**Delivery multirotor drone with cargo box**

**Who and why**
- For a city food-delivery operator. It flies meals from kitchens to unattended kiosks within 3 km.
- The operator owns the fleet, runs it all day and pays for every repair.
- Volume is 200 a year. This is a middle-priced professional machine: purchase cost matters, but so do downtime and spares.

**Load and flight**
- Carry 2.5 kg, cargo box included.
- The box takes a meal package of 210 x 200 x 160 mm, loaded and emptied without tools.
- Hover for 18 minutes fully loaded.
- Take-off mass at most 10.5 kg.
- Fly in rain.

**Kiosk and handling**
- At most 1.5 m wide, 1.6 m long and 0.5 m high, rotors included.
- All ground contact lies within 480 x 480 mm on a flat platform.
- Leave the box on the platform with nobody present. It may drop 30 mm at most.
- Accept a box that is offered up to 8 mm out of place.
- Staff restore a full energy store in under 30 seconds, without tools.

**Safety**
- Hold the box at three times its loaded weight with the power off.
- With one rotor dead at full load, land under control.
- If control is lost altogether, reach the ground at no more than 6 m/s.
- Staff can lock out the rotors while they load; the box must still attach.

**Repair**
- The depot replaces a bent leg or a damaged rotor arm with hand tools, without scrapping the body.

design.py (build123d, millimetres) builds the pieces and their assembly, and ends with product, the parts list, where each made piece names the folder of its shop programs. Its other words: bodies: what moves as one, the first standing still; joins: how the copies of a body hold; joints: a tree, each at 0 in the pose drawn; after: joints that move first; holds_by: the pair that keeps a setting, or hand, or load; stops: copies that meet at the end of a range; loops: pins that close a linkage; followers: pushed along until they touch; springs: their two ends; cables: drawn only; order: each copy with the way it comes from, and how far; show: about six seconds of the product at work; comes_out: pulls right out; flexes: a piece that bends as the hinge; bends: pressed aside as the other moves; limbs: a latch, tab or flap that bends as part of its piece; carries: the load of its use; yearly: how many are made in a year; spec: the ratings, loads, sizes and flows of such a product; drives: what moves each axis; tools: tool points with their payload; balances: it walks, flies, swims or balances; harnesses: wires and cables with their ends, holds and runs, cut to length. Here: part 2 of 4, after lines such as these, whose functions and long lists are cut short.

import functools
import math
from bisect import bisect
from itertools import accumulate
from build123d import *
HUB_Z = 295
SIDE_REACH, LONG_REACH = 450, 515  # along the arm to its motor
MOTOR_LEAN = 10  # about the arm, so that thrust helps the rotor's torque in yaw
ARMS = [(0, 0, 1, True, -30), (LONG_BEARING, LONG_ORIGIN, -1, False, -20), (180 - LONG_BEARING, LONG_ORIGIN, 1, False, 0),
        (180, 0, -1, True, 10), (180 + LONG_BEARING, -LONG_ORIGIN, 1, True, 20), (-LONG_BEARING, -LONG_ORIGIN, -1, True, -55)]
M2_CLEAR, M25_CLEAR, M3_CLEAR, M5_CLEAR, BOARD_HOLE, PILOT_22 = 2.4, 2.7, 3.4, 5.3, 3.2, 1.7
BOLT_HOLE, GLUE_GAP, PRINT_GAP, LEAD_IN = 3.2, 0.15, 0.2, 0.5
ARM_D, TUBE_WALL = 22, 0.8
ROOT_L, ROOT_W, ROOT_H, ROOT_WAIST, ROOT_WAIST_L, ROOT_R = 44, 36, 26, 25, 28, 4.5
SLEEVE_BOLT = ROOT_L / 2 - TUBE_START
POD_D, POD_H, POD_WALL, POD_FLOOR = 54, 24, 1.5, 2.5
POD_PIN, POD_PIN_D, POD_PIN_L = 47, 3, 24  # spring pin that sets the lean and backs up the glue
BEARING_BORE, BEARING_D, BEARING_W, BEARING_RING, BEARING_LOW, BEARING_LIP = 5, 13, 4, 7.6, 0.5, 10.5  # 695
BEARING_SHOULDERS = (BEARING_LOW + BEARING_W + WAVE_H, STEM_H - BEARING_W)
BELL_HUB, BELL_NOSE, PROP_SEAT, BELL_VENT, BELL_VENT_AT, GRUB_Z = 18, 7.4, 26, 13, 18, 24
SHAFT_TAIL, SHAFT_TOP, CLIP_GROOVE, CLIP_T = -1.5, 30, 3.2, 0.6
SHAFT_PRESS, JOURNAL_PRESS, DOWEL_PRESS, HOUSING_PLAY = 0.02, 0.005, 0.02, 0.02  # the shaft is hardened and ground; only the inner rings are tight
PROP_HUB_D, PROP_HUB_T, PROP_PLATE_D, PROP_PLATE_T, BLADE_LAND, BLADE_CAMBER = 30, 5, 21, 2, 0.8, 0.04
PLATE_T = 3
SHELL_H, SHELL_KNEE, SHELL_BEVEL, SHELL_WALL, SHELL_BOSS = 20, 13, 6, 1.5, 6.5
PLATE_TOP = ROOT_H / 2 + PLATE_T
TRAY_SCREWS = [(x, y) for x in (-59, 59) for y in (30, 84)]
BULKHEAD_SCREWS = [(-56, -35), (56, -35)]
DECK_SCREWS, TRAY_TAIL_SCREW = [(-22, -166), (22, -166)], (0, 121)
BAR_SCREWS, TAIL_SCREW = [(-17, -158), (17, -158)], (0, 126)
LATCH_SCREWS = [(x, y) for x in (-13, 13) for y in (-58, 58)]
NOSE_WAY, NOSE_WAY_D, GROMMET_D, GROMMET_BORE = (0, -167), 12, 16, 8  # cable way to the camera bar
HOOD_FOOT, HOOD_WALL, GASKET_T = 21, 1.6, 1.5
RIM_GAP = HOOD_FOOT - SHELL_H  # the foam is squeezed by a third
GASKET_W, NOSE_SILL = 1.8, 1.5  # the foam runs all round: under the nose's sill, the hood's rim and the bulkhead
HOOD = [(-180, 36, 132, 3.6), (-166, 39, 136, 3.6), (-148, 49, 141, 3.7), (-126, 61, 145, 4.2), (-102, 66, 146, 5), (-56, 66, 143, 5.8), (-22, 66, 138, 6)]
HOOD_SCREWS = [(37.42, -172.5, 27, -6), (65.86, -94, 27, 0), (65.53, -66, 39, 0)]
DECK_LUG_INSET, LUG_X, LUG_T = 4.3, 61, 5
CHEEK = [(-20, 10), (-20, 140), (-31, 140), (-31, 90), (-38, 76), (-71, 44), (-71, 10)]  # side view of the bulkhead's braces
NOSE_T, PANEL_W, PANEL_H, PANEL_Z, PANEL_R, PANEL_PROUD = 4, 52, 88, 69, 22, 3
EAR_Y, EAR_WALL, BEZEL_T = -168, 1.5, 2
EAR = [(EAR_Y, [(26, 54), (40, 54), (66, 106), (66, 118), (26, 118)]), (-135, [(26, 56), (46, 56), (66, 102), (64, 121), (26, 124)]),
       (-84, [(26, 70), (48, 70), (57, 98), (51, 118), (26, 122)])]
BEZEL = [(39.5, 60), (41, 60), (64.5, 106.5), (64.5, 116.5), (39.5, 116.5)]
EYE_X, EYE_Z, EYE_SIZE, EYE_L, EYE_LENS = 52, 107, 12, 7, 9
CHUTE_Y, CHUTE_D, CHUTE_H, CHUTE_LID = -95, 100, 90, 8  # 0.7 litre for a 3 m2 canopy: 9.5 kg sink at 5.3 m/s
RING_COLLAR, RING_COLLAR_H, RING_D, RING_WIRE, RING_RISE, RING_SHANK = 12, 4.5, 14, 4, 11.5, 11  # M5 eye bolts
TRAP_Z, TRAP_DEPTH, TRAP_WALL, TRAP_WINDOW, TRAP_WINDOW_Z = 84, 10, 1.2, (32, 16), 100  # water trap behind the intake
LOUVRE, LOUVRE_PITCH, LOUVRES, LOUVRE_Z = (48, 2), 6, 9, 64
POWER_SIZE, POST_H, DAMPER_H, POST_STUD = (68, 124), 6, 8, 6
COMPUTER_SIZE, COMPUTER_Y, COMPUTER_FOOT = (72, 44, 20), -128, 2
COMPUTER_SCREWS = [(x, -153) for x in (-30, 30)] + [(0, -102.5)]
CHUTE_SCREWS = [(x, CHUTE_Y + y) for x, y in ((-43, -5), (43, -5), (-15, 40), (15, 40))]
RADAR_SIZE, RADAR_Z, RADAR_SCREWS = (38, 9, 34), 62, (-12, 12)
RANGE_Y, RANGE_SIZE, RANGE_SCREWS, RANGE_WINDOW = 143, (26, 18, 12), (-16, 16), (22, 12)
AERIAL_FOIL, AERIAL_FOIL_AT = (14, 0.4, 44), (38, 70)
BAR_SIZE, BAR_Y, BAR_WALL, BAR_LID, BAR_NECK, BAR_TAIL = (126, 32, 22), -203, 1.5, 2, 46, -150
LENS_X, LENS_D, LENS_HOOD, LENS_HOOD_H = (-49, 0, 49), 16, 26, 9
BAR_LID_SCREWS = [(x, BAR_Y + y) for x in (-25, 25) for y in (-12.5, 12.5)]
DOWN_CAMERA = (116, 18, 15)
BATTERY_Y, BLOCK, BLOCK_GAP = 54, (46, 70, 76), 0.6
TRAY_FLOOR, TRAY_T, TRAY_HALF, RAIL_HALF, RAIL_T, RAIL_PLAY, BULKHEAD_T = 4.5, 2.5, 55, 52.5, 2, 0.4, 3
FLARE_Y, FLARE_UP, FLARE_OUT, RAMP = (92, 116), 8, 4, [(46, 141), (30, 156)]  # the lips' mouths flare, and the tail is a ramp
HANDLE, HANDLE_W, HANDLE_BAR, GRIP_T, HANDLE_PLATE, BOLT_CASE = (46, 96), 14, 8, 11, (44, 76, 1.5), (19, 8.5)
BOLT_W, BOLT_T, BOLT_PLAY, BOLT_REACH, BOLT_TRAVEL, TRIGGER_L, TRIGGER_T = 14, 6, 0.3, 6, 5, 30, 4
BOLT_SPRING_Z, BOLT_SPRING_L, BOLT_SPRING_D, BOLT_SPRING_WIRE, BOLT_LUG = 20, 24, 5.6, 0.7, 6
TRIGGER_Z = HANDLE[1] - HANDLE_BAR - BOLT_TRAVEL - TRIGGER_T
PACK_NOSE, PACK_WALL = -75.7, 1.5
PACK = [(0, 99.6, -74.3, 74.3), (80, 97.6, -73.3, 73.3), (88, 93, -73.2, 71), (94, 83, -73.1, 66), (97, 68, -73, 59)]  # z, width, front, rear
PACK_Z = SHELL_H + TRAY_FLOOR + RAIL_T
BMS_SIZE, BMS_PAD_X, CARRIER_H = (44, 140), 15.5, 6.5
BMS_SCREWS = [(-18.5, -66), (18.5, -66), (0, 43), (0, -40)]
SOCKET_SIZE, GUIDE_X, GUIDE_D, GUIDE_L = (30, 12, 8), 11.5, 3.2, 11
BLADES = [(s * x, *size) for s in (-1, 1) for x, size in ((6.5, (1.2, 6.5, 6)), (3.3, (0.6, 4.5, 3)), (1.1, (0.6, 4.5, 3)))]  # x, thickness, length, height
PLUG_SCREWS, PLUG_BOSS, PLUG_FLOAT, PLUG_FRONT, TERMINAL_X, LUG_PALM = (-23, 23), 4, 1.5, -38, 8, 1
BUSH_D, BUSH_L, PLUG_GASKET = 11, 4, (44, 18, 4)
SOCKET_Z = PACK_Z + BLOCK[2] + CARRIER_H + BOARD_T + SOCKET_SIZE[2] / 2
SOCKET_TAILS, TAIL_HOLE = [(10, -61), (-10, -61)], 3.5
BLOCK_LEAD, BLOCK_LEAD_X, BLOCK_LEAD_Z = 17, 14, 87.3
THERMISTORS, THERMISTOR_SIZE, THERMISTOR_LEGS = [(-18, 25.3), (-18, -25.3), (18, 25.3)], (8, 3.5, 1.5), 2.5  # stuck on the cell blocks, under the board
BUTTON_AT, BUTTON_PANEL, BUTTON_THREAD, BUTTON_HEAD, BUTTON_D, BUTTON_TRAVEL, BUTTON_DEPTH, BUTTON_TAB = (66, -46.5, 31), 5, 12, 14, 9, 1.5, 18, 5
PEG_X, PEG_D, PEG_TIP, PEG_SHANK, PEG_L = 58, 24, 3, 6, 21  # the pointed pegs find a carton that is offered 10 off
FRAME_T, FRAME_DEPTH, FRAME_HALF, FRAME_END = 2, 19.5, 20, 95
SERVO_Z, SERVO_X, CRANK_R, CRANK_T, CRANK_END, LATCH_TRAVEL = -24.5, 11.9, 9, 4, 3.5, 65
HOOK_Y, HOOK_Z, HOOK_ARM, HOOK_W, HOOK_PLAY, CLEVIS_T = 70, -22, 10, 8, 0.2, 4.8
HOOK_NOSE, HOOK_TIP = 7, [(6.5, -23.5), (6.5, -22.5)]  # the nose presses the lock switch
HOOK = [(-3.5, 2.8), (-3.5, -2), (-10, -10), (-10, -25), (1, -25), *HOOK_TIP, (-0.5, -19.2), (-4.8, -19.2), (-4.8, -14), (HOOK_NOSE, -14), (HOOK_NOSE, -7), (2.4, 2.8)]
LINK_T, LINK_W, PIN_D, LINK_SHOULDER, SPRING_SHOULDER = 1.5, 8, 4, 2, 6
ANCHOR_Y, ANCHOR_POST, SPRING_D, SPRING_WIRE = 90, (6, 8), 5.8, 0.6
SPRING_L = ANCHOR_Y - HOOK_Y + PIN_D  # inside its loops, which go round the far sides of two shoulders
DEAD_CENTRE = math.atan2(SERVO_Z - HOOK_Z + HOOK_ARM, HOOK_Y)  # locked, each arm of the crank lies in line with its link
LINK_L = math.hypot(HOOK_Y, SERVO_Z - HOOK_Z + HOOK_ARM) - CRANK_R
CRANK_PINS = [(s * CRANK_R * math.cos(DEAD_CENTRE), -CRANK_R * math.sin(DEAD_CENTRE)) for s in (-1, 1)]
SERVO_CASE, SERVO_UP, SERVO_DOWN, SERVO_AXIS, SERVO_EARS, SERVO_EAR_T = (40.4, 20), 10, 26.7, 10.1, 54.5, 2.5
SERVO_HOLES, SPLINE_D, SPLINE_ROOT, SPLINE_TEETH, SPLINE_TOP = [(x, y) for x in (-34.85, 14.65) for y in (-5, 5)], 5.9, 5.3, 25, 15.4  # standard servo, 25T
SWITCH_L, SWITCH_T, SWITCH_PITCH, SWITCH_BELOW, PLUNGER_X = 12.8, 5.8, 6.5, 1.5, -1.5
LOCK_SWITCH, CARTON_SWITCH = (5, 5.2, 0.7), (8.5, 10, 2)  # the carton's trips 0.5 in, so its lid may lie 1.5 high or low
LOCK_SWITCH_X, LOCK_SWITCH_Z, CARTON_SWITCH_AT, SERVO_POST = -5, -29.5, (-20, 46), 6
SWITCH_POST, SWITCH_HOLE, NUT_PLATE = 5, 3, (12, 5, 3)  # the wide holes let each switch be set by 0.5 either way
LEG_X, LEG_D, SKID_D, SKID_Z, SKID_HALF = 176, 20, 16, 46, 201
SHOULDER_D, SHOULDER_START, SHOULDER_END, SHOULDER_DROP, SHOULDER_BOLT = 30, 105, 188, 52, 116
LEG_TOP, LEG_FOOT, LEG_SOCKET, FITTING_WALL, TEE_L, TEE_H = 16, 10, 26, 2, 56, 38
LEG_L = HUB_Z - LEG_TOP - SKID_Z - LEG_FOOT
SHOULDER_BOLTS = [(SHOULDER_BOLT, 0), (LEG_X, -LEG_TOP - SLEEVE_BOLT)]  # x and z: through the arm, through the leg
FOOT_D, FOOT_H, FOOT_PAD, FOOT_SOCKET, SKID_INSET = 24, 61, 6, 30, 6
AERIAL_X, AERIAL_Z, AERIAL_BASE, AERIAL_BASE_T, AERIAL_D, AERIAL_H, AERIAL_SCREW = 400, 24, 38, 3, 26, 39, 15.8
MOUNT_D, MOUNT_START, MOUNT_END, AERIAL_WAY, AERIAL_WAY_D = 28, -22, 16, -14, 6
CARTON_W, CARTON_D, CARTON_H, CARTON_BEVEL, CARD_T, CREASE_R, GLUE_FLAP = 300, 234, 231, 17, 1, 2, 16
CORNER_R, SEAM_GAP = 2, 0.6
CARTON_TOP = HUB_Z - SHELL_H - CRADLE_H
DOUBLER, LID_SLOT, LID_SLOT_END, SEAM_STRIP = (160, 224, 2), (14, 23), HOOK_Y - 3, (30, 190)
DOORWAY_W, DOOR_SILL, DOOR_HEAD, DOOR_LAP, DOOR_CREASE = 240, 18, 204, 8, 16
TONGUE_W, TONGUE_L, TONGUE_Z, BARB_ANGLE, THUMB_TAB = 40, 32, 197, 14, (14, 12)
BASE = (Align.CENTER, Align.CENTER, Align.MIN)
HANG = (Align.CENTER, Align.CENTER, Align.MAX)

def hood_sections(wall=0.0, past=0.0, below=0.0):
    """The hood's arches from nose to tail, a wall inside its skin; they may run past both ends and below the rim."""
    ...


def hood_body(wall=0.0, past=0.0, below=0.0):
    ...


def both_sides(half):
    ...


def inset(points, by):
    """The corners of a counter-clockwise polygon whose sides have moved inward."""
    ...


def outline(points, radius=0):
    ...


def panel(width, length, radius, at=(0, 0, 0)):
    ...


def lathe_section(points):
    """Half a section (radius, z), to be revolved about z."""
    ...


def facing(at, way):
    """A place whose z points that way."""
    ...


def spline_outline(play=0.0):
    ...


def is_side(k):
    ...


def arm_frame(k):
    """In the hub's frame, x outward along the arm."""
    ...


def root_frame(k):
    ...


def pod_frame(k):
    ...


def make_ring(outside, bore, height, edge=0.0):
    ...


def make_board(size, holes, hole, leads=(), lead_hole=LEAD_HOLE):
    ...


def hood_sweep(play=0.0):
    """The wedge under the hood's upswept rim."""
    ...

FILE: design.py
def water_trap():
    """Rain from the intake strikes its back wall and drains beside the panel; the air leaves by a window that the panel shields."""
    front = HOOD[0][0]
    with BuildPart() as room:
        extrude(Face(hood_sections(HOOD_WALL + 1.8, 0, 1)[0]), TRAP_DEPTH - TRAP_WALL, dir=(0, 1, 0))
        split(bisect_by=Plane.XY.offset(TRAP_Z + TRAP_WALL))
    with BuildPart() as trap:
        extrude(Face(hood_sections(HOOD_WALL + 0.3)[0]), TRAP_DEPTH, dir=(0, 1, 0))
        split(bisect_by=Plane.XY.offset(TRAP_Z))
        add(room.part, mode=Mode.SUBTRACT)
        with Locations((0, front, TRAP_Z)):
            Box(PANEL_W - 3, NOSE_T + PANEL_PROUD - 1.2, TRAP_WALL, align=(Align.CENTER, Align.MAX, Align.MIN))
        extrude(Plane.XZ.offset(-front) * panel(*TRAP_WINDOW, 3, (0, TRAP_WINDOW_Z, 0)), -TRAP_DEPTH, mode=Mode.SUBTRACT)
    return trap.part


def make_radar_nose():
    front = HOOD[0][0]
    face, trap = Plane.XZ.offset(NOSE_T - front), water_trap()
    with BuildPart() as nose:
        loft([Face(hood_sections()[0]), Pos(0, -NOSE_T / 2, 0) * Face(hood_sections(0.6)[0]), Pos(0, -NOSE_T, 0) * Face(hood_sections(2.4)[0])], ruled=True)
        extrude(Face(hood_sections(HOOD_WALL + 0.3)[0]), 3, dir=(0, 1, 0))  # lip inside the hood
        extrude(Face(hood_sections(HOOD_WALL + 1.8, 0, -NOSE_SILL)[0]), 3, dir=(0, 1, 0), mode=Mode.SUBTRACT)
        extrude(face * panel(PANEL_W + 6, PANEL_H + 15, PANEL_R + 4, (0, PANEL_Z + 6.5, 0)), -NOSE_T + 1.2, mode=Mode.SUBTRACT)
        with BuildSketch(face):  # air intake over the panel
            with Locations((0, PANEL_Z + PANEL_H / 2 - 13)):
                Circle(25)
            with Locations((0, PANEL_Z)):
                RectangleRounded(PANEL_W + 2, PANEL_H + 2, PANEL_R + 1, mode=Mode.SUBTRACT)
        extrude(amount=-NOSE_T, mode=Mode.SUBTRACT)
        extrude(Plane.XZ.offset(-front) * panel(PANEL_W, PANEL_H, PANEL_R, (0, PANEL_Z, 0)), NOSE_T + PANEL_PROUD)
        fillet(nose.faces().sort_by(Axis.Y)[0].edges(), 3)
        extrude(Plane.XZ.offset(-front) * panel(PANEL_W - 5, PANEL_H - 5, PANEL_R - 2.5, (0, PANEL_Z, 0)), NOSE_T + PANEL_PROUD - 1.5, mode=Mode.SUBTRACT)
        add(trap)
        with BuildSketch(face):  # drains
            with Locations((0, TRAP_Z + TRAP_WALL)), GridLocations(PANEL_W + 3, 0, 2, 1):
                Rectangle(2, 4, align=(Align.CENTER, Align.MIN))
        extrude(amount=-NOSE_T, mode=Mode.SUBTRACT)
    return nose.part


def make_camera_ear(side):
    with BuildPart() as ear:
        loft([Plane.XZ.offset(-y) * outline(points, 3) for y, points in EAR])
        loft([Plane.XZ.offset(-y - (BEZEL_T + 1.2) * (y == EAR_Y)) * outline(inset(points, EAR_WALL), 2) for y, points in EAR], mode=Mode.SUBTRACT)
        extrude(Plane.XZ.offset(-EAR_Y) * outline(BEZEL, 0.6), -BEZEL_T, mode=Mode.SUBTRACT)
        extrude(Plane.XZ.offset(-EAR_Y) * panel(EYE_SIZE + 3.4, EYE_SIZE + 3.4, 1, (EYE_X, EYE_Z, 0)), -2 * BEZEL_T, mode=Mode.SUBTRACT)
        add(hood_body(-0.1), mode=Mode.SUBTRACT)
        if side < 0:
            mirror(about=Plane.YZ, mode=Mode.REPLACE)
    return ear.part


def make_camera_bezel(side):
    back = Plane.XZ.offset(-EAR_Y - BEZEL_T)
    with BuildPart() as bezel:
        extrude(back * outline(inset(BEZEL, PRINT_GAP), 0.4), BEZEL_T)
        extrude(back * panel(EYE_SIZE + 2.8, EYE_SIZE + 2.8, 1, (EYE_X, EYE_Z, 0)), -4)
        extrude(back * panel(EYE_SIZE + 0.3, EYE_SIZE + 0.3, 0.5, (EYE_X, EYE_Z, 0)), -4, mode=Mode.SUBTRACT)
        with Locations(facing((EYE_X, EAR_Y, EYE_Z), (0, -1, 0))):
            CounterSinkHole(EYE_LENS / 2 + 0.15, EYE_LENS / 2 + 2.5, counter_sink_angle=135)
        if side < 0:
            mirror(about=Plane.YZ, mode=Mode.REPLACE)
    return bezel.part


def make_hood_gasket():
    """A closed band on the deck, round the opening over the boards."""
    outer, inner = (hood_body(by, -by).faces().sort_by(Axis.Z)[0].outer_wire() for by in (0, GASKET_W))
    with BuildPart() as gasket:
        extrude(Pos(0, 0, -HOOD_FOOT) * Face(outer, [inner]), GASKET_T, dir=(0, 0, 1))
    return gasket.part


def bar_outline(wall=0.0):
    width, depth, _ = BAR_SIZE
    half = [(width / 2, BAR_Y - depth / 2), (width / 2, BAR_Y + depth / 2), (BAR_NECK / 2, BAR_Y + depth / 2 + 6), (BAR_NECK / 2, BAR_TAIL)]
    return outline(inset(both_sides(half), wall), 9 - wall)


def make_camera_bar():
    """z = 0 is its rim."""
    height = BAR_SIZE[2]
    with BuildPart() as bar:
        extrude(bar_outline(), -height)
        chamfer(bar.faces().sort_by(Axis.Z)[0].edges(), 1.2)
        extrude(bar_outline(BAR_WALL), BAR_WALL - height, mode=Mode.SUBTRACT)
        with Locations(*[(x, BAR_Y, -height) for x in LENS_X]):
            Cone(LENS_HOOD / 2 - 2, LENS_HOOD / 2 - 0.5, LENS_HOOD_H, align=HANG)
            Cone(LENS_D / 2 + 1.5, LENS_D / 2 + PRINT_GAP, LENS_HOOD_H, align=HANG, mode=Mode.SUBTRACT)
            Hole(LENS_D / 2 + PRINT_GAP)
        with Locations(*BAR_LID_SCREWS):
            Cylinder(2.8, height - 1, align=HANG)
            Hole(PILOT_22 / 2, 9)
        with Locations(*[facing((x, y, -height), (0, 0, -1)) for x, y in BAR_SCREWS]):
            Cylinder(4.7, height, align=HANG)
            CounterBoreHole(M3_CLEAR / 2, 3.3, height - 2.5)
    return bar.part


def make_camera_bar_lid():
    with BuildPart() as lid:
        extrude(bar_outline(), BAR_LID)
        with Locations(*[(x, BAR_Y, 0) for x in (-38, 38)]):
            Box(2, DOWN_CAMERA[1], BAR_SIZE[2] - BAR_WALL - DOWN_CAMERA[2], align=HANG)  # ribs that hold the camera down
        with Locations(*BAR_LID_SCREWS):
            Hole(M2_CLEAR / 2)
        with Locations(*BAR_SCREWS):
            Hole(M3_CLEAR / 2)
        with Locations(NOSE_WAY):
            Hole(NOSE_WAY_D / 2)
    return lid.part


# ---------------------------------------------------------------- battery

def tray_channel(y, out=0.0, up=0.0):
    wall, lip, side = RAIL_HALF + RAIL_PLAY + out, PACK[0][1] / 2 + 0.5 + out / 4, TRAY_HALF + out
    under, top = PACK_Z + RAIL_PLAY + up, PACK_Z + 2.6 + up
    return Plane.XZ.offset(-y) * outline([(wall, SHELL_H), (side, SHELL_H), (side, top), (lip, top), (lip, under), (wall, under)])


def make_battery_tray():
    front, keeper, floor = HOOD[-1][0], BATTERY_Y + PACK[0][3], SHELL_H + TRAY_FLOOR
    (throat, mouth), ((_, crest), (_, tail)) = FLARE_Y, RAMP
    with BuildPart() as tray:
        extrude(Pos(0, 0, SHELL_H) * outline([(0, front), (TRAY_HALF, front), (TRAY_HALF, throat), (TRAY_HALF + FLARE_OUT, mouth), *RAMP, (0, tail)]), TRAY_FLOOR)
        extrude(Plane.YZ * outline([(crest, floor), (tail, SHELL_H + 0.8), (tail, floor)]), TRAY_HALF, mode=Mode.SUBTRACT)
        loft([tray_channel(front), tray_channel(throat), tray_channel(mouth, FLARE_OUT, FLARE_UP)], ruled=True)
        for y in (16, 86):
            extrude(panel(40, 64, 8, (26, y, SHELL_H)), TRAY_FLOOR, mode=Mode.SUBTRACT)
        for x, y in TRAY_SCREWS[2:]:
            extrude(panel(14, 10, 4, (x - 2.5, y, SHELL_H)), TRAY_T)
        mirror(about=Plane.YZ)
        with Locations((0, keeper + BOLT_T + 2 * BOLT_PLAY, floor)):  # keeper of the battery's bolt
            Box(BOLT_W + 2, BOLT_T + 2, TRAY_FLOOR, align=(Align.CENTER, Align.MAX, Align.MAX), mode=Mode.SUBTRACT)
        with Locations(*TRAY_SCREWS):
            Hole(M3_CLEAR / 2)
        with Locations((*TRAY_TAIL_SCREW, floor)):
            CounterBoreHole(M3_CLEAR / 2, 3.2, TRAY_FLOOR - TRAY_T)
    return tray.part


def make_battery_handle():
    """y = 0 is bonded on the pack's rear wall, which closes the bolt's channel."""
    (reach, height), (case_w, case_t), (plate_w, plate_h, plate_t) = HANDLE, BOLT_CASE, HANDLE_PLATE
    on_wall, channel = (Align.CENTER, Align.MIN, Align.MIN), BOLT_W + 2 * BOLT_PLAY
    with BuildPart() as handle:
        with BuildSketch(Plane.YZ) as loop:
            Rectangle(reach, height, align=Align.MIN)
            fillet(loop.vertices().group_by(Axis.X)[-1], 12)
            with Locations((case_t, HANDLE_BAR)):
                RectangleRounded(reach - case_t - GRIP_T, height - 2 * HANDLE_BAR, 4, align=Align.MIN, mode=Mode.SUBTRACT)
        extrude(amount=HANDLE_W / 2, both=True)
        fillet([edge for edge in handle.edges().filter_by(Axis.X, reverse=True) if edge.center().Y > 1], 2.5)
        Box(case_w, case_t, height, align=on_wall)
        extrude(Plane.XZ * panel(plate_w, plate_h, 6, (0, plate_h / 2 + 2, 0)), -plate_t)
        Box(channel, BOLT_T + 2 * BOLT_PLAY, height - HANDLE_BAR, align=on_wall, mode=Mode.SUBTRACT)
        with Locations((0, 0, TRIGGER_Z - 0.5)):
            Box(channel, case_t + 4, TRIGGER_T + BOLT_TRAVEL + 0.5, align=on_wall, mode=Mode.SUBTRACT)
        with Locations((0, BOLT_PLAY, BOLT_SPRING_Z + BOLT_SPRING_L)):  # seat of the spring, and the bolt's lower stop
            Box(BOLT_SPRING_D, BOLT_T + 1, BOLT_LUG, align=on_wall)
    return handle.part


def make_battery_bolt():
    """The forefinger of the hand that takes the handle lifts its trigger; its nose rides up the tray's ramp and drops into the keeper."""
    front, back, top = BOLT_PLAY, BOLT_PLAY + BOLT_T, TRIGGER_Z + TRIGGER_T
    side = [(front, 2 - BOLT_REACH), (back - 1.5, -BOLT_REACH), (back, -BOLT_REACH), (back, TRIGGER_Z), (TRIGGER_L - 6, TRIGGER_Z), (TRIGGER_L - 2, TRIGGER_Z - 3),
            (TRIGGER_L, TRIGGER_Z - 3), (TRIGGER_L, top), (front, top)]
    with BuildPart() as bolt:
        extrude(Plane.YZ * outline(side, 0.4), BOLT_W / 2, both=True)
        with Locations((0, 0, BOLT_SPRING_Z)):
            Box(BOLT_SPRING_D + 2 * BOLT_PLAY, 3 * BOLT_T, BOLT_SPRING_L + BOLT_LUG, align=BASE, mode=Mode.SUBTRACT)
    return bolt.part


def make_bolt_spring():
    return make_ring(BOLT_SPRING_D, BOLT_SPRING_D - 2 * BOLT_SPRING_WIRE, BOLT_SPRING_L)


def plug_window():
    return SOCKET_SIZE[0] + 2 * PLUG_FLOAT, SOCKET_SIZE[2] + 2 * PLUG_FLOAT


def make_plug_gasket():
    """The pack squeezes it by 15 to 30 %: it keeps rain off the contacts, and the bolt against its keeper."""
    with BuildPart() as gasket:
        extrude(panel(*PLUG_GASKET[:2], 3), PLUG_GASKET[2])
        extrude(panel(*plug_window(), 1), PLUG_GASKET[2], mode=Mode.SUBTRACT)
    return gasket.part


def button_places():
    x, y, z = BUTTON_AT
    return [Location(Plane((s * x, y, z), x_dir=(0, 1, 0), z_dir=(s, 0, 0))) for s in (-1, 1)]


def make_bulkhead():
    """It closes the hood's tail and upswept rim, and carries the battery's plug and the two buttons."""
    front, (_, lug_y, lug_z, _) = HOOD[-1][0], HOOD_SCREWS[2]
    wings = hood_body().cut(hood_body(HOOD_WALL + 1, 0.2, 2)).intersect(hood_sweep(0.4))
    room = hood_body(HOOD_WALL + 2.4, 0.2, 2).split(Plane.XZ.offset(BULKHEAD_T - front))
    with BuildPart() as bulkhead:
        add(hood_body(HOOD_WALL + 0.4, 0, RIM_GAP))
        extrude(Plane.YZ * outline(CHEEK), 80, both=True, mode=Mode.INTERSECT)
        add(room, mode=Mode.SUBTRACT)
        add(wings)
        for x, y in BULKHEAD_SCREWS:
            extrude(panel(14, 22, 1, (x, y + 1, SHELL_H)), TRAY_T)
        with Locations((0, front, SHELL_H)):
            Box(2 * HOOD[-1][1], 2 * (GASKET_W + PRINT_GAP), 2 * RIM_GAP, mode=Mode.SUBTRACT)  # rebate for the gasket
        with Locations((-LUG_X, lug_y, lug_z + 4), (LUG_X, lug_y, lug_z + 4)):
            Box(LUG_T, 8, lug_z + 2 - SHELL_H, align=HANG)
        with Locations(facing((0, lug_y, lug_z), (1, 0, 0))):
            Hole(PILOT_22 / 2)
        with Locations(*[facing((x, front - BULKHEAD_T - PLUG_BOSS, SOCKET_Z), (0, -1, 0)) for x in PLUG_SCREWS]):
            Cylinder(3, PLUG_BOSS, align=HANG)
            Hole(PILOT_22 / 2, PLUG_BOSS + BULKHEAD_T - 0.9)
        extrude(Plane.XZ.offset(-front) * panel(*plug_window(), 1, (0, SOCKET_Z, 0)), BULKHEAD_T, mode=Mode.SUBTRACT)
        with Locations(*[(0, front - BULKHEAD_T / 2, LOUVRE_Z + (k - (LOUVRES - 1) / 2) * LOUVRE_PITCH) for k in range(LOUVRES)]):
            Box(LOUVRE[0], 3 * BULKHEAD_T, LOUVRE[1], rotation=(-45, 0, 0), mode=Mode.SUBTRACT)  # cooling air leaves downward, and rain runs off
        with Locations(*button_places()):
            Cylinder(BUTTON_HEAD / 2 + 1.5, BUTTON_PANEL, align=HANG)
            Hole(BUTTON_THREAD / 2 + 0.15, 2 * BUTTON_PANEL)
        with Locations(*[(x, y, SHELL_H + TRAY_T) for x, y in BULKHEAD_SCREWS]):
            Hole(M3_CLEAR / 2, TRAY_T)
    return bulkhead.part


def make_battery_base():
    """z = 0 is the face that the cells stand on; its long edges are the rails, and its nose is bevelled at the sides and underneath."""
    _, width, front, rear = PACK[0]
    with BuildPart() as base:
        extrude(outline(both_sides([(RAIL_HALF - 3, PACK_NOSE), (RAIL_HALF, PACK_NOSE + 5), (RAIL_HALF, rear - 5), (RAIL_HALF - 5, rear)])), -RAIL_T)
        extrude(Plane.YZ * outline([(PACK_NOSE, -RAIL_T), (PACK_NOSE + 4, -RAIL_T), (PACK_NOSE, -0.8)]), RAIL_HALF, both=True, mode=Mode.SUBTRACT)
        extrude(panel(width - 2 * PACK_WALL - 0.3, rear - front - 2 * PACK_WALL - 0.3, 9.5), 2)  # tongue for the ultrasonic weld, without its energy director
        extrude(panel(width - 2 * PACK_WALL - 2.7, rear - front - 2 * PACK_WALL - 2.7, 8.3), 2, mode=Mode.SUBTRACT)
    return base.part


def pack_body(wall=0.0):
    with BuildPart() as pack:
        loft([panel(width - 2 * wall * side, rear - front - wall * (1 + side), 11 - wall, (0, (front + rear + wall * (1 - side)) / 2, z - wall * down))
              for (z, width, front, rear), (side, down) in zip(PACK, ((1, 0), (1, 0.1), (0.9, 0.5), (0.6, 0.85), (0.2, 1)))], ruled=True)
    return pack.part


def pack_window():
    with BuildPart() as window:
        extrude(Plane.XZ.offset(-PACK[0][2] - 5) * panel(SOCKET_SIZE[0] + 1, SOCKET_SIZE[2] + 1, 0.5, (0, SOCKET_Z - PACK_Z, 0)), 60, taper=-1)
    return window.part


def make_battery_cover():
    with BuildPart() as cover:
        add(pack_body())
        add(pack_body(PACK_WALL), mode=Mode.SUBTRACT)
        add(pack_window(), mode=Mode.SUBTRACT)
    return cover.part


def make_board_carrier():
    with BuildPart() as carrier:
        with BuildSketch():
            RectangleRounded(16, BMS_SIZE[1] - 4, 3)
            with Locations((0, BMS_SCREWS[0][1])):
                RectangleRounded(BMS_SIZE[0], 8, 3)
        extrude(amount=4.2)
        with Locations(*[(x, y, CARRIER_H) for x, y in BMS_SCREWS]):
            Cylinder(2.8, CARRIER_H, align=HANG)
            Hole(PILOT_22 / 2, CARRIER_H - 1)  # blind, so that no screw can reach a cell
    return carrier.part


def cell_net(n):
    """The tap above the nth pair of cells."""
    return f"CELL{n}"


def block_leads(n):
    """A block's minus and plus lead: its pad on the board, its net, and its y on the block."""
    return [(f"J{6 + 2 * n}", cell_net(3 * n), -BLOCK_LEAD), (f"J{7 + 2 * n}", cell_net(3 * n + 3), BLOCK_LEAD)]


def make_battery_board():
    return make_board(BMS_SIZE, BMS_SCREWS, M2_CLEAR, SOCKET_TAILS, TAIL_HOLE)


# ---------------------------------------------------------------- latch

def frame_islands():
    """What stands down from the latch frame's web: x, y, width, length, and the depth from the hub plate."""
    lug, stop = HOOK_W / 2 + HOOK_PLAY + CLEVIS_T / 2, CRANK_R - 1
    crank_back = CRANK_END / math.cos(DEAD_CENTRE) - stop * math.tan(DEAD_CENTRE)
    return ([(x, s * HOOK_Y, CLEVIS_T, 10, -HOOK_Z - PLATE_TOP + 4) for x in (-lug, lug) for s in (-1, 1)]
            + [(HOOK_W / 2 + SPRING_SHOULDER + ANCHOR_POST[0] / 2, s * ANCHOR_Y, *ANCHOR_POST, FRAME_DEPTH) for s in (-1, 1)]
            + [(SERVO_X - SERVO_EAR_T - SERVO_POST / 2, y, SERVO_POST, 8, FRAME_DEPTH - 2) for y, _ in SERVO_HOLES[::2]]
            + [(CARTON_SWITCH_AT[0] + SWITCH_POST / 2, CARTON_SWITCH_AT[1], SWITCH_POST, 13, FRAME_DEPTH - 2)]
            + [(LOCK_SWITCH_X - SWITCH_POST / 2, lock_switch_y() + 0.6, SWITCH_POST, 7, FRAME_DEPTH)]
            + [(-CRANK_T / 2, -stop - 2.5, CRANK_T, 5, -SERVO_Z - crank_back - PLATE_TOP)])  # the crank's stop


def lock_switch_y():
    return HOOK_Y + HOOK_NOSE + LOCK_SWITCH[1]


def frame_web():
    front, rear, ears = SERVO_AXIS - SERVO_CASE[0] - 0.55, SERVO_AXIS + 0.55, SERVO_X - SERVO_EAR_T
    with BuildSketch() as web:
        add(outline([(FRAME_HALF, -FRAME_END), (FRAME_HALF, FRAME_END), (-10, FRAME_END), (-FRAME_HALF, HOOK_Y - 8), (-FRAME_HALF, 8 - HOOK_Y), (0, -FRAME_END)], 3))
        # room for the servo with its ears and screws, the crank, and the link that rises
        add(outline([(30, front - 9), (30, rear + 9), (ears, rear + 9), (ears, rear), (0.5, rear), (0.5, 36), (-8, 36), (-8, -4), (0.5, -4),
                     (0.5, front), (ears, front), (ears, front - 9)], 2.1), mode=Mode.SUBTRACT)
    return web.sketch.face()


def frame_cross_holes():
    """Holes along x: the face they start from, y, z, the way in, size, depth, last tool."""
    lug, switch_z = HOOK_W / 2 + HOOK_PLAY + CLEVIS_T, PLATE_TOP + CARTON_TOP - HUB_Z + CARTON_SWITCH[1]
    return ([(lug, s * HOOK_Y, HOOK_Z + PLATE_TOP, -1, 3 - DOWEL_PRESS, 2 * lug, "ream") for s in (-1, 1)]
            + [(HOOK_W / 2 + SPRING_SHOULDER + ANCHOR_POST[0], s * ANCHOR_Y, HOOK_Z - HOOK_ARM + PLATE_TOP, -1, 3, ANCHOR_POST[0], "tap") for s in (-1, 1)]
            + [(SERVO_X - SERVO_EAR_T, y, SERVO_Z + z + PLATE_TOP, -1, 3, SERVO_POST, "tap") for y, z in SERVO_HOLES]
            + [(CARTON_SWITCH_AT[0], CARTON_SWITCH_AT[1] + s * SWITCH_PITCH / 2, switch_z, 1, SWITCH_HOLE, SWITCH_POST, "drill") for s in (-1, 1)]
            + [(LOCK_SWITCH_X, lock_switch_y(), LOCK_SWITCH_Z + PLATE_TOP + s * SWITCH_PITCH / 2, -1, SWITCH_HOLE, SWITCH_POST, "drill") for s in (-1, 1)])


def make_latch_frame():
    """z = 0 lies against the lower hub plate."""
    with BuildPart() as frame:
        extrude(frame_web(), -FRAME_T)
        for x, y, width, length, depth in frame_islands():
            with Locations((x, y)):
                Box(width, length, depth, align=HANG)
        with Locations(*LATCH_SCREWS):
            Hole(M3_CLEAR / 2)
        for x, y, z, way, size, depth, _ in frame_cross_holes():
            with Locations(facing((x, y, z), (way, 0, 0))):
                Cylinder(size / 2, depth, align=BASE, mode=Mode.SUBTRACT)
    return frame.part


def make_nut_plate():
    with BuildPart() as plate:
        extrude(panel(*NUT_PLATE[:2], 1), NUT_PLATE[2])
        with GridLocations(SWITCH_PITCH, 0, 2, 1):
            Hole(2 / 2)
    return plate.part


def hook_outline():
    with BuildSketch() as sketch:
        add(outline(HOOK))
        fillet([v for v in sketch.vertices() if (round(v.X, 1), round(v.Y, 1)) not in HOOK_TIP], 1.6)
    return sketch.sketch.face()


def make_cargo_hook():
    """It turns about the origin; its toe points to +x."""
    with BuildPart() as hook:
        extrude(hook_outline(), HOOK_W / 2, both=True)
        Hole(3.1 / 2)
        with Locations((0, -HOOK_ARM)):
            Hole(3 / 2)
    return hook.part


def crank_outline():
    with BuildSketch() as sketch:
        Circle(5.5)
        for x, y in CRANK_PINS:
            SlotCenterPoint((x / 2, y / 2), (x, y), 2 * CRANK_END)
        fillet([v for v in sketch.vertices() if abs(math.hypot(v.X, v.Y) - 5.5) < 0.01], 3.2)
    return sketch.sketch.face()


def make_latch_crank():
    with BuildPart() as crank:
        extrude(crank_outline(), CRANK_T)
        extrude(outline(spline_outline(0.04)), CRANK_T, mode=Mode.SUBTRACT)
        with Locations(*CRANK_PINS):
            Hole(3 / 2)
    return crank.part


def make_latch_link():
    with BuildPart() as link:
        with BuildSketch():
            SlotCenterPoint((LINK_L / 2, 0), (0, 0), LINK_W)
        extrude(amount=LINK_T)
        with Locations((0, 0), (LINK_L, 0)):
            Hole(PIN_D / 2)
    return link.part


def make_hook_spring():
    return make_ring(SPRING_D, SPRING_D - 2 * SPRING_WIRE, SPRING_L)


# ---------------------------------------------------------------- legs and aerial mounts

def make_leg_shoulder():
    """x runs along the side arm from the hub's middle."""
    socket, sleeve = LEG_SOCKET / 2, SHOULDER_D / 2
    with BuildPart() as shoulder:
        with Locations(facing((SHOULDER_START, 0, 0), (1, 0, 0))):
            Cylinder(sleeve, SHOULDER_END + 3 - SHOULDER_START, align=BASE)
        fillet(shoulder.edges().sort_by(Axis.X)[-1], 3)
        with Locations((LEG_X, 0, 0)):
            Cylinder(socket, SHOULDER_DROP, align=HANG)
        with BuildSketch(Plane.XZ):  # gusset
            with BuildLine():
                Polyline((LEG_X - 46, -12), (LEG_X - 46, 0), (LEG_X - 10, 0), (LEG_X - 10, -46))
                RadiusArc((LEG_X - 10, -46), (LEG_X - 46, -12), -50)
            make_face()
        extrude(amount=2.5, both=True)
        with Locations(facing((SHOULDER_START, 0, 0), (-1, 0, 0))):
            CounterSinkHole((ARM_D + PRINT_GAP) / 2, ARM_D / 2 + 0.7, counter_sink_angle=90)
        with Locations(facing((LEG_X, 0, -SHOULDER_DROP), (0, 0, -1))):
            CounterSinkHole((LEG_D + PRINT_GAP) / 2, LEG_D / 2 + 0.7, SHOULDER_DROP - LEG_TOP, 90)
        with Locations(*[facing((x, s * ROOT_WAIST / 2, z), (0, s, 0)) for x, z in SHOULDER_BOLTS for s in (-1, 1)]):
            Cylinder(4.5, 4, align=BASE, mode=Mode.SUBTRACT)
            Hole(M3_CLEAR / 2, 4)
    return shoulder.part


def make_leg_tube():
    with BuildPart() as tube:
        add(make_ring(LEG_D, LEG_D - 2 * TUBE_WALL, LEG_L))
        with Locations(facing((0, 0, LEG_L - SLEEVE_BOLT), (0, 1, 0))):
            Hole(BOLT_HOLE / 2)
    return tube.part


def make_skid_tube():
    return make_ring(SKID_D, SKID_D - 2 * TUBE_WALL, 2 * (SKID_HALF - SKID_INSET))


def make_skid_tee():
    with BuildPart() as tee:
        Cylinder(SKID_D / 2 + FITTING_WALL, TEE_L, rotation=(90, 0, 0))
        chamfer(tee.edges().filter_by(GeomType.CIRCLE), 0.8)
        revolve(lathe_section([(0, -3), (SKID_D / 2, -3), (LEG_SOCKET / 2, LEG_FOOT - 2), (LEG_SOCKET / 2, TEE_H), (0, TEE_H)]))
        with Locations(*[facing((0, s * TEE_L / 2, 0), (0, s, 0)) for s in (-1, 1)]):
            CounterSinkHole((SKID_D + PRINT_GAP) / 2, SKID_D / 2 + 0.4, TEE_L / 2, 90)
        with Locations((0, 0, TEE_H)):
            CounterSinkHole((LEG_D + PRINT_GAP) / 2, LEG_D / 2 + 0.7, TEE_H - LEG_FOOT, 90)
    return tee.part


def make_foot():
    """z = 0 is the ground; the skid comes from +y."""
    with BuildPart() as foot:
        with Locations((0, 0, FOOT_PAD)):
            Cylinder(FOOT_D / 2, FOOT_H - FOOT_PAD, align=BASE)
        fillet(foot.edges().sort_by(Axis.Z)[-1], 3)
        with Locations(facing((0, 0, SKID_Z), (0, 1, 0))):
            Cylinder(SKID_D / 2 + FITTING_WALL, FOOT_SOCKET, align=BASE)
        with Locations(facing((0, FOOT_SOCKET, SKID_Z), (0, 1, 0))):
            CounterSinkHole((SKID_D + PRINT_GAP) / 2, SKID_D / 2 + 0.7, FOOT_SOCKET - SKID_INSET, 90)
            Hole(SKID_D / 2 - 1.5, FOOT_SOCKET + 5)
        with Locations((0, 0, FOOT_PAD + FITTING_WALL)):  # hollow over the pad's floor, with a way out for the powder
            Cylinder(FOOT_D / 2 - 3, SKID_Z - SKID_D / 2 - FOOT_PAD - 2 * FITTING_WALL, align=BASE, mode=Mode.SUBTRACT)
            Hole(4, FITTING_WALL)
    return foot.part


def make_aerial_mount(spin):
    """It lies on the arm under the aerial; the pod's pin, which leans with the motor, is driven through it."""
    with BuildPart() as mount:
        with Locations(facing((MOUNT_START, 0, 0), (1, 0, 0))):
            Cylinder(MOUNT_D / 2, MOUNT_END - MOUNT_START, align=BASE)
        extrude(panel(34, 18, 8, (-3, 0, 0)), AERIAL_Z - 4)
        with Locations((0, 0, AERIAL_Z)):
            Cylinder(AERIAL_BASE / 2, 5, align=HANG)
        extrude(panel(28, 12, 5, (-3, 0, 0)), AERIAL_Z, mode=Mode.SUBTRACT)
        with Locations(facing((MOUNT_START, 0, 0), (-1, 0, 0))):
            CounterSinkHole((ARM_D + PRINT_GAP) / 2, ARM_D / 2 + 0.7, counter_sink_angle=90)
        with Locations(Pos(SIDE_REACH - POD_PIN - AERIAL_X, 0, 0) * Rot(spin * MOTOR_LEAN + 90, 0, 0)):
            Hole(POD_PIN_D / 2 + 0.3)
        with Locations((0, -AERIAL_SCREW, AERIAL_Z), (0, AERIAL_SCREW, AERIAL_Z)):
            Cylinder(2.8, 8.5, align=HANG)
            Hole(PILOT_22 / 2, 7.3)
    return mount.part

# ---------------------------------------------------------------- carton

def carton_corners(by=0.0):
    x, y, c = CARTON_W / 2, CARTON_D / 2, CARTON_BEVEL
    return inset(both_sides([(x - c, -y), (x, c - y), (x, y - c), (x - c, y)]), by)


def doorway():
    """Seen from behind, with a notch for the door's thumb tab."""
    with BuildSketch() as opening:
        with Locations((0, DOOR_SILL)):
            RectangleRounded(DOORWAY_W, DOOR_HEAD - DOOR_SILL, 8, align=(Align.CENTER, Align.MIN))
        with Locations((0, DOOR_HEAD)):
            RectangleRounded(THUMB_TAB[0] + 2, 12, 1)
    return opening.sketch.face()


def make_carton_wall():
    with BuildPart() as wall:
        with BuildSketch():
            add(outline(carton_corners(), CORNER_R + CARD_T))
            add(outline(carton_corners(CARD_T), CORNER_R), mode=Mode.SUBTRACT)
            with Locations((CARTON_W / 2, 0)):
                Rectangle(4 * CARD_T, SEAM_GAP, mode=Mode.SUBTRACT)
        extrude(amount=CARTON_H)
        extrude(Plane.XZ * doorway(), -CARTON_D, mode=Mode.SUBTRACT)
    return wall.part


def door_panel():
    """The flat of the door, up to where its tongue is folded in."""
    with BuildSketch() as door:
        with Locations((0, 2)):
            RectangleRounded(DOORWAY_W + 2 * DOOR_LAP, DOOR_HEAD + DOOR_LAP - 2, 6, align=(Align.CENTER, Align.MIN))
        with Locations((0, TONGUE_Z - 2 * CARD_T)):
            Rectangle(TONGUE_W + 4, CARTON_H, align=(Align.CENTER, Align.MIN), mode=Mode.SUBTRACT)
    return door.sketch.face()


def door_barb():
    """From its fold: it ends behind the wall over the doorway, and its tab goes on through the notch."""
    return outline(both_sides([(TONGUE_W / 2, 0), (TONGUE_W / 2, TONGUE_L), (THUMB_TAB[0] / 2, TONGUE_L), (THUMB_TAB[0] / 2, TONGUE_L + THUMB_TAB[1])]))


def door_barb_root():
    """y and z of the fold's axis."""
    return CARTON_D / 2 - TONGUE_L, TONGUE_Z + CARD_T


def make_carton_door():
    """Glued on below its crease. Its tongue is folded in and back on itself: the barb springs up behind the wall, and a thumb presses it free."""
    face, (fold_y, fold_z), knee = CARTON_D / 2, door_barb_root(), TONGUE_Z - 2 * CARD_T
    with BuildPart() as door:
        extrude(Plane.XZ.offset(-face) * door_panel(), -CARD_T)
        with BuildSketch(Plane.XY.offset(knee)):
            with Locations((0, face + CARD_T / 2)):
                Rectangle(TONGUE_W, CARD_T)
        revolve(axis=Axis((0, face - CARD_T, knee), (1, 0, 0)), revolution_arc=90)
        with BuildSketch(Plane.XZ.offset(-fold_y)) as tongue:
            with Locations((0, TONGUE_Z - CARD_T / 2)):
                Rectangle(TONGUE_W, CARD_T)
        extrude(amount=CARD_T - TONGUE_L)
        revolve(tongue.sketch.face(), Axis((0, fold_y, fold_z), (-1, 0, 0)), 180 - BARB_ANGLE)
        extrude(Pos(0, fold_y, fold_z) * Rot(BARB_ANGLE, 0, 0) * Pos(0, 0, CARD_T) * door_barb(), CARD_T)
    return door.part


def carton_end_sizes():
    """Half sizes of the flat between the creases, and half lengths of the flaps along x and y."""
    fold, corner = 2 * CARD_T + CREASE_R, CARTON_BEVEL + 6
    return CARTON_W / 2 - fold, CARTON_D / 2 - fold, CARTON_W / 2 - corner, CARTON_D / 2 - corner


def carton_end_flat(lid):
    x, y, _, _ = carton_end_sizes()
    with BuildSketch() as flat:
        add(outline(carton_corners(CARD_T + 0.2)))
        Rectangle(2 * x, 2 * y, mode=Mode.INTERSECT)
        if lid:
            with Locations(*[(0, s * (LID_SLOT_END - LID_SLOT[1] / 2)) for s in (-1, 1)]):
                RectangleRounded(*LID_SLOT, 1, mode=Mode.SUBTRACT)
            with Locations((-PEG_X, 0), (PEG_X, 0)):
                Circle(PEG_D / 2 + 0.25, mode=Mode.SUBTRACT)
    return flat.sketch.face()


def make_carton_end(lid):
    """Floor or lid: a panel with four glue flaps folded up."""
    x, y, along_x, along_y = carton_end_sizes()
    outer = CREASE_R + CARD_T
    with BuildPart() as end:
        extrude(carton_end_flat(lid), CARD_T)
        for turn, reach, half in ((0, x, along_y), (90, y, along_x), (180, x, along_y), (270, y, along_x)):
            with BuildSketch(Plane.XZ.rotated((0, 0, turn))):
                with Locations((reach, outer)):
                    Circle(outer)
                    Circle(CREASE_R, mode=Mode.SUBTRACT)
                    Rectangle(outer, outer, align=(Align.MIN, Align.MAX), mode=Mode.INTERSECT)
                with Locations((reach + CREASE_R, outer)):
                    Rectangle(CARD_T, GLUE_FLAP - outer, align=Align.MIN)
            extrude(amount=half, both=True)
    return end.part


def make_lid_doubler():
    with BuildPart() as doubler:
        with BuildSketch():
            add(carton_end_flat(True))
            RectangleRounded(*DOUBLER[:2], 6, mode=Mode.INTERSECT)
        extrude(amount=DOUBLER[2])
    return doubler.part


def make_seam_strip():
    with BuildPart() as strip:
        extrude(panel(*SEAM_STRIP, 2), CARD_T)
    return strip.part


def make_carton_flap():
    """The pointed outer flap of the glued bottom."""
    x, y = CARTON_W / 2 - CARTON_BEVEL - 3, CARTON_D / 2 - CARD_T - 1
    with BuildPart() as flap:
        extrude(outline([(-x, -y), (x, -y), (x, 6 - y), (0, 22), (-x, 6 - y)], 2), CARD_T)
    return flap.part


# ---------------------------------------------------------------- bought units

def make_cell_block():
    """Six 21700 cells in shrink sleeve; the leads leave the guard on top toward -x."""
    with BuildPart() as block:
        extrude(panel(*BLOCK[:2], 11), BLOCK[2])
        with Locations(*[(s * (BLOCK[0] / 2 + 2), t * BLOCK[1] / 6) for s in (-1, 1) for t in (-1, 1)]):
            Hole(4)
        with Locations((BLOCK_LEAD_X + 2, 0, BLOCK[2])):
            Box(4, 2 * BLOCK_LEAD + 7, BLOCK_LEAD_Z + 3.2 - BLOCK[2], align=BASE)
    return block.part


def make_thermistor():
    """Its two legs rise to the battery board."""
    with BuildPart() as sensor:
        extrude(panel(*THERMISTOR_SIZE[:2], 1), THERMISTOR_SIZE[2])
        with GridLocations(THERMISTOR_LEGS, 0, 2, 1):
            Cylinder(0.25, CARRIER_H, align=BASE)
    return sensor.part


def make_battery_socket():
    with BuildPart() as socket:
        Box(*SOCKET_SIZE, align=(Align.CENTER, Align.MIN, Align.CENTER))
        for x, thickness, length, height in BLADES:
            with Locations((x, 0, 0)):
                Box(thickness + 0.5, 2 * length + 2, height + 0.5, mode=Mode.SUBTRACT)
        with Locations(*[facing((s * GUIDE_X, 0, 0), (0, -1, 0)) for s in (-1, 1)]):
            CounterSinkHole(GUIDE_D / 2 + 0.1, 3, counter_sink_angle=60)
    return socket.part


def plug_flange():
    """From the mating face to the middle of the flange and its two rubber bushes."""
    return BATTERY_Y - BMS_SIZE[1] / 2 - HOOD[-1][0] + BULKHEAD_T + PLUG_BOSS + BUSH_L / 2


def plug_length():
    return BATTERY_Y - BMS_SIZE[1] / 2 - PLUG_FRONT


def make_battery_plug():
    """Two pointed pins line it up, from 2.5 off, before the power blades touch; the signal blades make last and break first."""
    with BuildPart() as plug:
        Box(SOCKET_SIZE[0], plug_length(), SOCKET_SIZE[2], align=(Align.CENTER, Align.MAX, Align.CENTER))
        for x, *size in BLADES:
            with Locations((x, 0, 0)):
                Box(*size, align=(Align.CENTER, Align.MIN, Align.CENTER))
        chamfer(plug.edges().filter_by(Axis.X).filter_by_position(Axis.Y, 1, GUIDE_L), 0.8)
        for s in (-1, 1):
            with Locations(facing((s * GUIDE_X, GUIDE_L - 2.2, 0), (0, 1, 0))):
                Cylinder(GUIDE_D / 2, GUIDE_L - 2.2, align=HANG)
                Cone(GUIDE_D / 2, 0.5, 2.2, align=BASE)
        with BuildSketch(Plane.XZ.offset(plug_flange())):
            SlotCenterToCenter(2 * PLUG_SCREWS[1], BUSH_D + 4)
            with Locations(*[(x, 0) for x in PLUG_SCREWS]):
                Circle(BUSH_D / 2, mode=Mode.SUBTRACT)
        extrude(amount=1, both=True)
        with Locations((0, -plug_length(), 0)):
            Box(1.5, 8, SOCKET_SIZE[2])  # barrier between the terminals
        with Locations(*[facing((s * TERMINAL_X, -plug_length(), 0), (0, -1, 0)) for s in (-1, 1)]):
            Hole(4 / 2, 7)
    return plug.part


def make_button_body(tabs=2):
    """z = 0 is the panel's face."""
    with BuildPart() as body:
        Cylinder(BUTTON_HEAD / 2, 1.5, align=BASE)
        chamfer(body.edges().sort_by(Axis.Z)[-1], 0.8)
        Cylinder(BUTTON_THREAD / 2, BUTTON_THREAD, align=HANG)
        Cylinder(BUTTON_THREAD / 2 - 1, BUTTON_DEPTH, align=HANG)
        with Locations((0, 0, -BUTTON_DEPTH)), GridLocations(BUTTON_TAB / (tabs - 1), 0, tabs, 1):
            Box(0.5, 2.2, BUTTON_TAB, align=HANG)
        Hole(BUTTON_D / 2 + 0.1, 1 + BUTTON_TRAVEL)
    return body.part


def make_button():
    with BuildPart() as button:
        with Locations((0, 0, -1)):
            Cylinder(BUTTON_D / 2, 2.8, align=BASE)
        fillet(button.edges().sort_by(Axis.Z)[-1], 0.25)
    return button.part


def make_button_nut():
    with BuildPart() as nut:
        with BuildSketch():
            RegularPolygon(BUTTON_HEAD / 2, 6, major_radius=False)
            Circle(BUTTON_THREAD / 2, mode=Mode.SUBTRACT)
        extrude(amount=-3)
    return nut.part


def make_servo_case():
    middle = SERVO_AXIS - SERVO_CASE[0] / 2
    with BuildPart() as case:
        extrude(panel(*SERVO_CASE, 1, (middle, 0, -SERVO_DOWN)), SERVO_UP + SERVO_DOWN)
        extrude(panel(SERVO_EARS, SERVO_CASE[1] - 3, 1.5, (middle, 0, 0)), SERVO_EAR_T)
        with Locations(*SERVO_HOLES):
            Hole(4.4 / 2)
        with Locations((0, 0, SERVO_UP)):
            Cylinder(6.5, 1.6, align=BASE)
            Hole(SPLINE_D / 2 + 0.05, 6)
    return case.part


def make_servo_output():
    with BuildPart() as output:
        with Locations((0, 0, SERVO_X)):
            Cylinder(SPLINE_D / 2, SERVO_X - SERVO_UP + 5.9, align=HANG)
        extrude(Pos(0, 0, SERVO_X) * outline(spline_outline(-0.01)), SPLINE_TOP - SERVO_X)
        with Locations((0, 0, SPLINE_TOP)):
            Hole(3 / 2, 6.5)
    return output.part


def make_switch_case(face, pressed, travel):
    with BuildPart() as case:
        with Locations((0, (face - SWITCH_BELOW) / 2, 0)):
            Box(SWITCH_L, face + SWITCH_BELOW, SWITCH_T, align=BASE)
        with Locations(*[(x, -SWITCH_BELOW - 1.75, SWITCH_T / 2) for x in (-5.08, 0, 5.08)]):
            Box(0.5, 3.5, 1.2)
        with Locations((-SWITCH_PITCH / 2, 0), (SWITCH_PITCH / 2, 0)):
            Hole(1.05)
        with Locations(facing((PLUNGER_X, face, SWITCH_T / 2), (0, 1, 0))):
            Hole(0.85, pressed + travel - face + 2)
    return case.part


def make_switch_plunger(face, pressed, travel):
    with BuildPart() as plunger:
        with Locations(facing((PLUNGER_X, pressed, SWITCH_T / 2), (0, 1, 0))):
            Cylinder(0.8, pressed + travel - face + 2, align=HANG)
        fillet(plunger.edges().sort_by(Axis.Y)[-1], 0.3)
    return plunger.part


def make_vision_computer():
    width, length, height = COMPUTER_SIZE
    with BuildPart() as computer:
        extrude(panel(width, length, 3, (0, COMPUTER_Y, COMPUTER_FOOT)), height)
        with Locations((0, COMPUTER_Y, COMPUTER_FOOT + height)), GridLocations(4, 0, 9, 1):
            Box(2.4, length, 5, align=HANG, mode=Mode.SUBTRACT)  # fins
        extrude(panel(44, 30, 3, (0, COMPUTER_Y - 4, 0)), COMPUTER_FOOT)  # heat spreader on the hub plate
        with BuildSketch():
            with Locations(*[(x, y + math.copysign(2, COMPUTER_Y - y)) for x, y in COMPUTER_SCREWS]):
                RectangleRounded(8, 11, 3)
        extrude(amount=COMPUTER_FOOT + 1)
        with Locations(*COMPUTER_SCREWS):
            Hole(M3_CLEAR / 2)
    return computer.part


def make_parachute():
    """The two legs of its bridle leave under the pop-off lid."""
    with BuildPart() as canister:
        with Locations((0, CHUTE_Y)):
            Cylinder(CHUTE_D / 2, CHUTE_H, align=BASE)
        fillet(canister.edges().sort_by(Axis.Z)[-1], 3)
        with Locations((0, CHUTE_Y, CHUTE_H - CHUTE_LID)):
            add(make_ring(CHUTE_D + 2, CHUTE_D - 1, 0.6), mode=Mode.SUBTRACT)  # seam of the lid
        with Locations(*CHUTE_SCREWS, (0, CHUTE_Y, CHUTE_H)):
            Hole(3 / 2, 7)
    return canister.part


def make_eye_bolt():
    with BuildPart() as bolt:
        Cone(RING_COLLAR / 2, RING_COLLAR / 2 - 1, RING_COLLAR_H, align=BASE)
        Cylinder(5 / 2, RING_SHANK, align=HANG)
        chamfer(bolt.edges().sort_by(Axis.Z)[0], 0.6)
        with Locations((0, 0, RING_RISE)):
            Torus(RING_D / 2, RING_WIRE / 2, rotation=(0, -90, 0))
    return bolt.part


def make_vent_mesh():
    with BuildPart() as mesh:
        extrude(Plane.XZ * panel(TRAP_WINDOW[0] + 6, TRAP_WINDOW[1] + 6, 5), -0.3)
    return mesh.part


def make_radar():
    with BuildPart() as radar:
        extrude(Plane.XZ * panel(RADAR_SIZE[0], RADAR_SIZE[2], 5), RADAR_SIZE[1])
        with Locations(*[facing((x, 0, 0), (0, 1, 0)) for x in RADAR_SCREWS]):
            Hole(2.5 / 2, 6)
    return radar.part


def make_front_camera():
    """It looks along +z."""
    with BuildPart() as camera:
        extrude(panel(EYE_SIZE, EYE_SIZE, 1), -EYE_L)
        Cylinder(EYE_LENS / 2, BEZEL_T, align=BASE)
        fillet(camera.edges().sort_by(Axis.Z)[-1], 1.2)
    return camera.part


def make_down_camera():
    with BuildPart() as camera:
        extrude(panel(*DOWN_CAMERA[:2], 3), DOWN_CAMERA[2])
        with Locations(*[(x, 0) for x in LENS_X]):
            Cylinder(LENS_D / 2, LENS_HOOD_H, align=HANG)
        fillet(camera.edges().group_by(Axis.Z)[0], 3)
    return camera.part


def make_rangefinder():
    with BuildPart() as finder:
        extrude(panel(*RANGE_SIZE[:2], 3), RANGE_SIZE[2])
        extrude(panel(2 * RANGE_SCREWS[1] + 6, 7, 3), 3)
        with Locations((-5, 0), (5, 0)):
            Cylinder(4.5, 5, align=HANG)
        with Locations(*[(x, 0) for x in RANGE_SCREWS]):
            Hole(M25_CLEAR / 2)
    return finder.part


def make_satellite_aerial():
    with BuildPart() as aerial:
        Cone(AERIAL_D / 2, AERIAL_D / 2 - 0.5, AERIAL_H, align=BASE)
        fillet(aerial.edges().sort_by(Axis.Z)[-1], 3)
        Cylinder(AERIAL_BASE / 2, AERIAL_BASE_T, align=BASE)
        with Locations((0, -AERIAL_SCREW), (0, AERIAL_SCREW)):
            Hole(M2_CLEAR / 2)
    return aerial.part


def make_modem_aerial():
    with BuildPart() as foil:
        Box(*AERIAL_FOIL, align=(Align.CENTER, Align.MAX, Align.CENTER))
    return foil.part


def make_foot_pad():
    with BuildPart() as pad:
        Cone(18.5 / 2, 22 / 2, FOOT_PAD, align=HANG)
    return pad.part


def make_screw(size, length, head, height, key, crown=0.0, shoulder=0.0):
    """A socket screw; the crown rounds its head, and a shoulder lies between head and thread."""
    with BuildPart() as screw:
        Cylinder(head / 2, height, align=BASE)
        fillet(screw.edges().sort_by(Axis.Z)[-1], crown or 0.25)
        Cylinder(size / 2, length + shoulder, align=HANG)
        chamfer(screw.edges().sort_by(Axis.Z)[0], 0.12 * size)
        if shoulder:
            Cylinder(PIN_D / 2 - 0.02, shoulder, align=HANG)
        with BuildSketch(Plane.XY.offset(height)):
            RegularPolygon(key / 2, 6, major_radius=False)
        extrude(amount=-0.6 * height, mode=Mode.SUBTRACT)
    return screw.part


def make_tapping_screw(length):
    with BuildPart() as screw:
        revolve(lathe_section([(0, -length), (0.2, -length), (1.1, 1.8 - length), (1.1, 0), (2.1, 0), (2.1, 1.05), (1.4, 1.8), (0, 1.8)]))
        with Locations((0, 0, 1.8)), PolarLocations(0, 2, angular_range=180):
            Box(2.2, 0.5, 1, align=HANG, mode=Mode.SUBTRACT)
    return screw.part


def make_pin(size, length, align=BASE):
    with BuildPart() as pin:
        Cylinder(size / 2, length, align=align)
        chamfer(pin.edges().filter_by(GeomType.CIRCLE), 0.1 * size)
    return pin.part


def make_spring_pin():
    radius, half = POD_PIN_D / 2, POD_PIN_L / 2
    with BuildPart() as pin:
        revolve(lathe_section([(radius - 0.6, -half), (radius - 0.3, -half), (radius, 0.6 - half), (radius, half - 0.6), (radius - 0.3, half), (radius - 0.6, half)]))
        Box(POD_PIN_D, 0.36, POD_PIN_L, align=(Align.MIN, Align.CENTER, Align.CENTER), mode=Mode.SUBTRACT)
    return pin.part


def make_grommet():
    """z = 0 is the plate's upper face."""
    with BuildPart() as grommet:
        with Locations((0, 0, 1), (0, 0, -PLATE_T - 1)):
            Cylinder(GROMMET_D / 2, 2)
        fillet(grommet.edges(), 0.8)
        Cylinder(NOSE_WAY_D / 2, PLATE_T, align=HANG)
        Hole(GROMMET_BORE / 2)
        fillet(grommet.edges().filter_by(GeomType.CIRCLE).filter_by(lambda edge: abs(edge.radius - GROMMET_BORE / 2) < 0.01), 0.4)
    return grommet.part


def make_lock_nut(size, flats, hexagon, height):
    with BuildPart() as nut:
        with BuildSketch():
            RegularPolygon(flats / 2, 6, major_radius=False)
        extrude(amount=hexagon)
        Cone(flats / 2 - 0.05, 0.42 * flats, height, align=BASE)
        Hole(size / 2)
    return nut.part


def make_shaft_clip():
    with BuildPart() as clip:
        add(make_ring(7, CLIP_GROOVE, CLIP_T))
        Box(7, 2.6, 2 * CLIP_T, align=(Align.MIN, Align.CENTER, Align.CENTER), mode=Mode.SUBTRACT)
    return clip.part


def post_thread(height):
    return 6 if height > DAMPER_H else 4.5


def make_standoff(height):
    """M3, with a stud below and a tapped hole above."""
    with BuildPart() as standoff:
        Cylinder(3.245, height, align=BASE)
        chamfer(standoff.edges().filter_by(GeomType.CIRCLE), 0.44)
        with BuildSketch():
            RegularPolygon(5.5 / 2, 6, major_radius=False, rotation=30)
        extrude(amount=height, mode=Mode.INTERSECT)
        revolve(lathe_section([(0, 0), (1.175, 0), (1.175, -0.75), (1.5, -0.75), (1.5, 0.3 - POST_STUD), (1.2, -POST_STUD), (0, -POST_STUD)]))
        with Locations((0, 0, height)):
            Hole(3 / 2, post_thread(height))
    return standoff.part


def make_damper():
    with BuildPart() as damper:
        Cylinder(3.5, DAMPER_H, align=BASE)
        Cylinder(3 / 2, POST_STUD, align=HANG)
        with Locations((0, 0, DAMPER_H)):
            Hole(3 / 2, post_thread(DAMPER_H))
    return damper.part


# ---------------------------------------------------------------- places

SIX = range(len(ARMS))
SIDES = [k for k in SIX if is_side(k)]
FLIP = Rot(180, 0, 0)
HUB = Pos(0, 0, HUB_Z)
ARM = [HUB * arm_frame(k) for k in SIX]
ROOT = [HUB * root_frame(k) for k in SIX]
POD = [HUB * pod_frame(k) for k in SIX]
MOTOR = [pod * Pos(0, 0, POD_H / 2) for pod in POD]
ROTOR = [motor * Rot(0, 0, (heading - bearing) * (-1 if hangs else 1)) for motor, (bearing, _, _, hangs, heading) in zip(MOTOR, ARMS)]
PROP = [ROTOR[k] * Pos(0, 0, PROP_SEAT + PROP_HUB_T / 2) * Rot(180 * ARMS[k][3], 0, 0) for k in SIX]
CAP = [pod * Pos(0, 0, -POD_H / 2) * FLIP * Rot(0, 0, 90) for pod in POD]
BEARING_Z = (BEARING_LOW, BEARING_SHOULDERS[1])
LEGS = (LEG_X, -LEG_X)
FEET = [Pos(x, s * SKID_HALF, 0) * Rot(0, 0, 90 + 90 * s) for x in LEGS for s in (-1, 1)]
AERIAL = [ARM[k] * Pos(AERIAL_X, 0, 0) for k in SIDES]
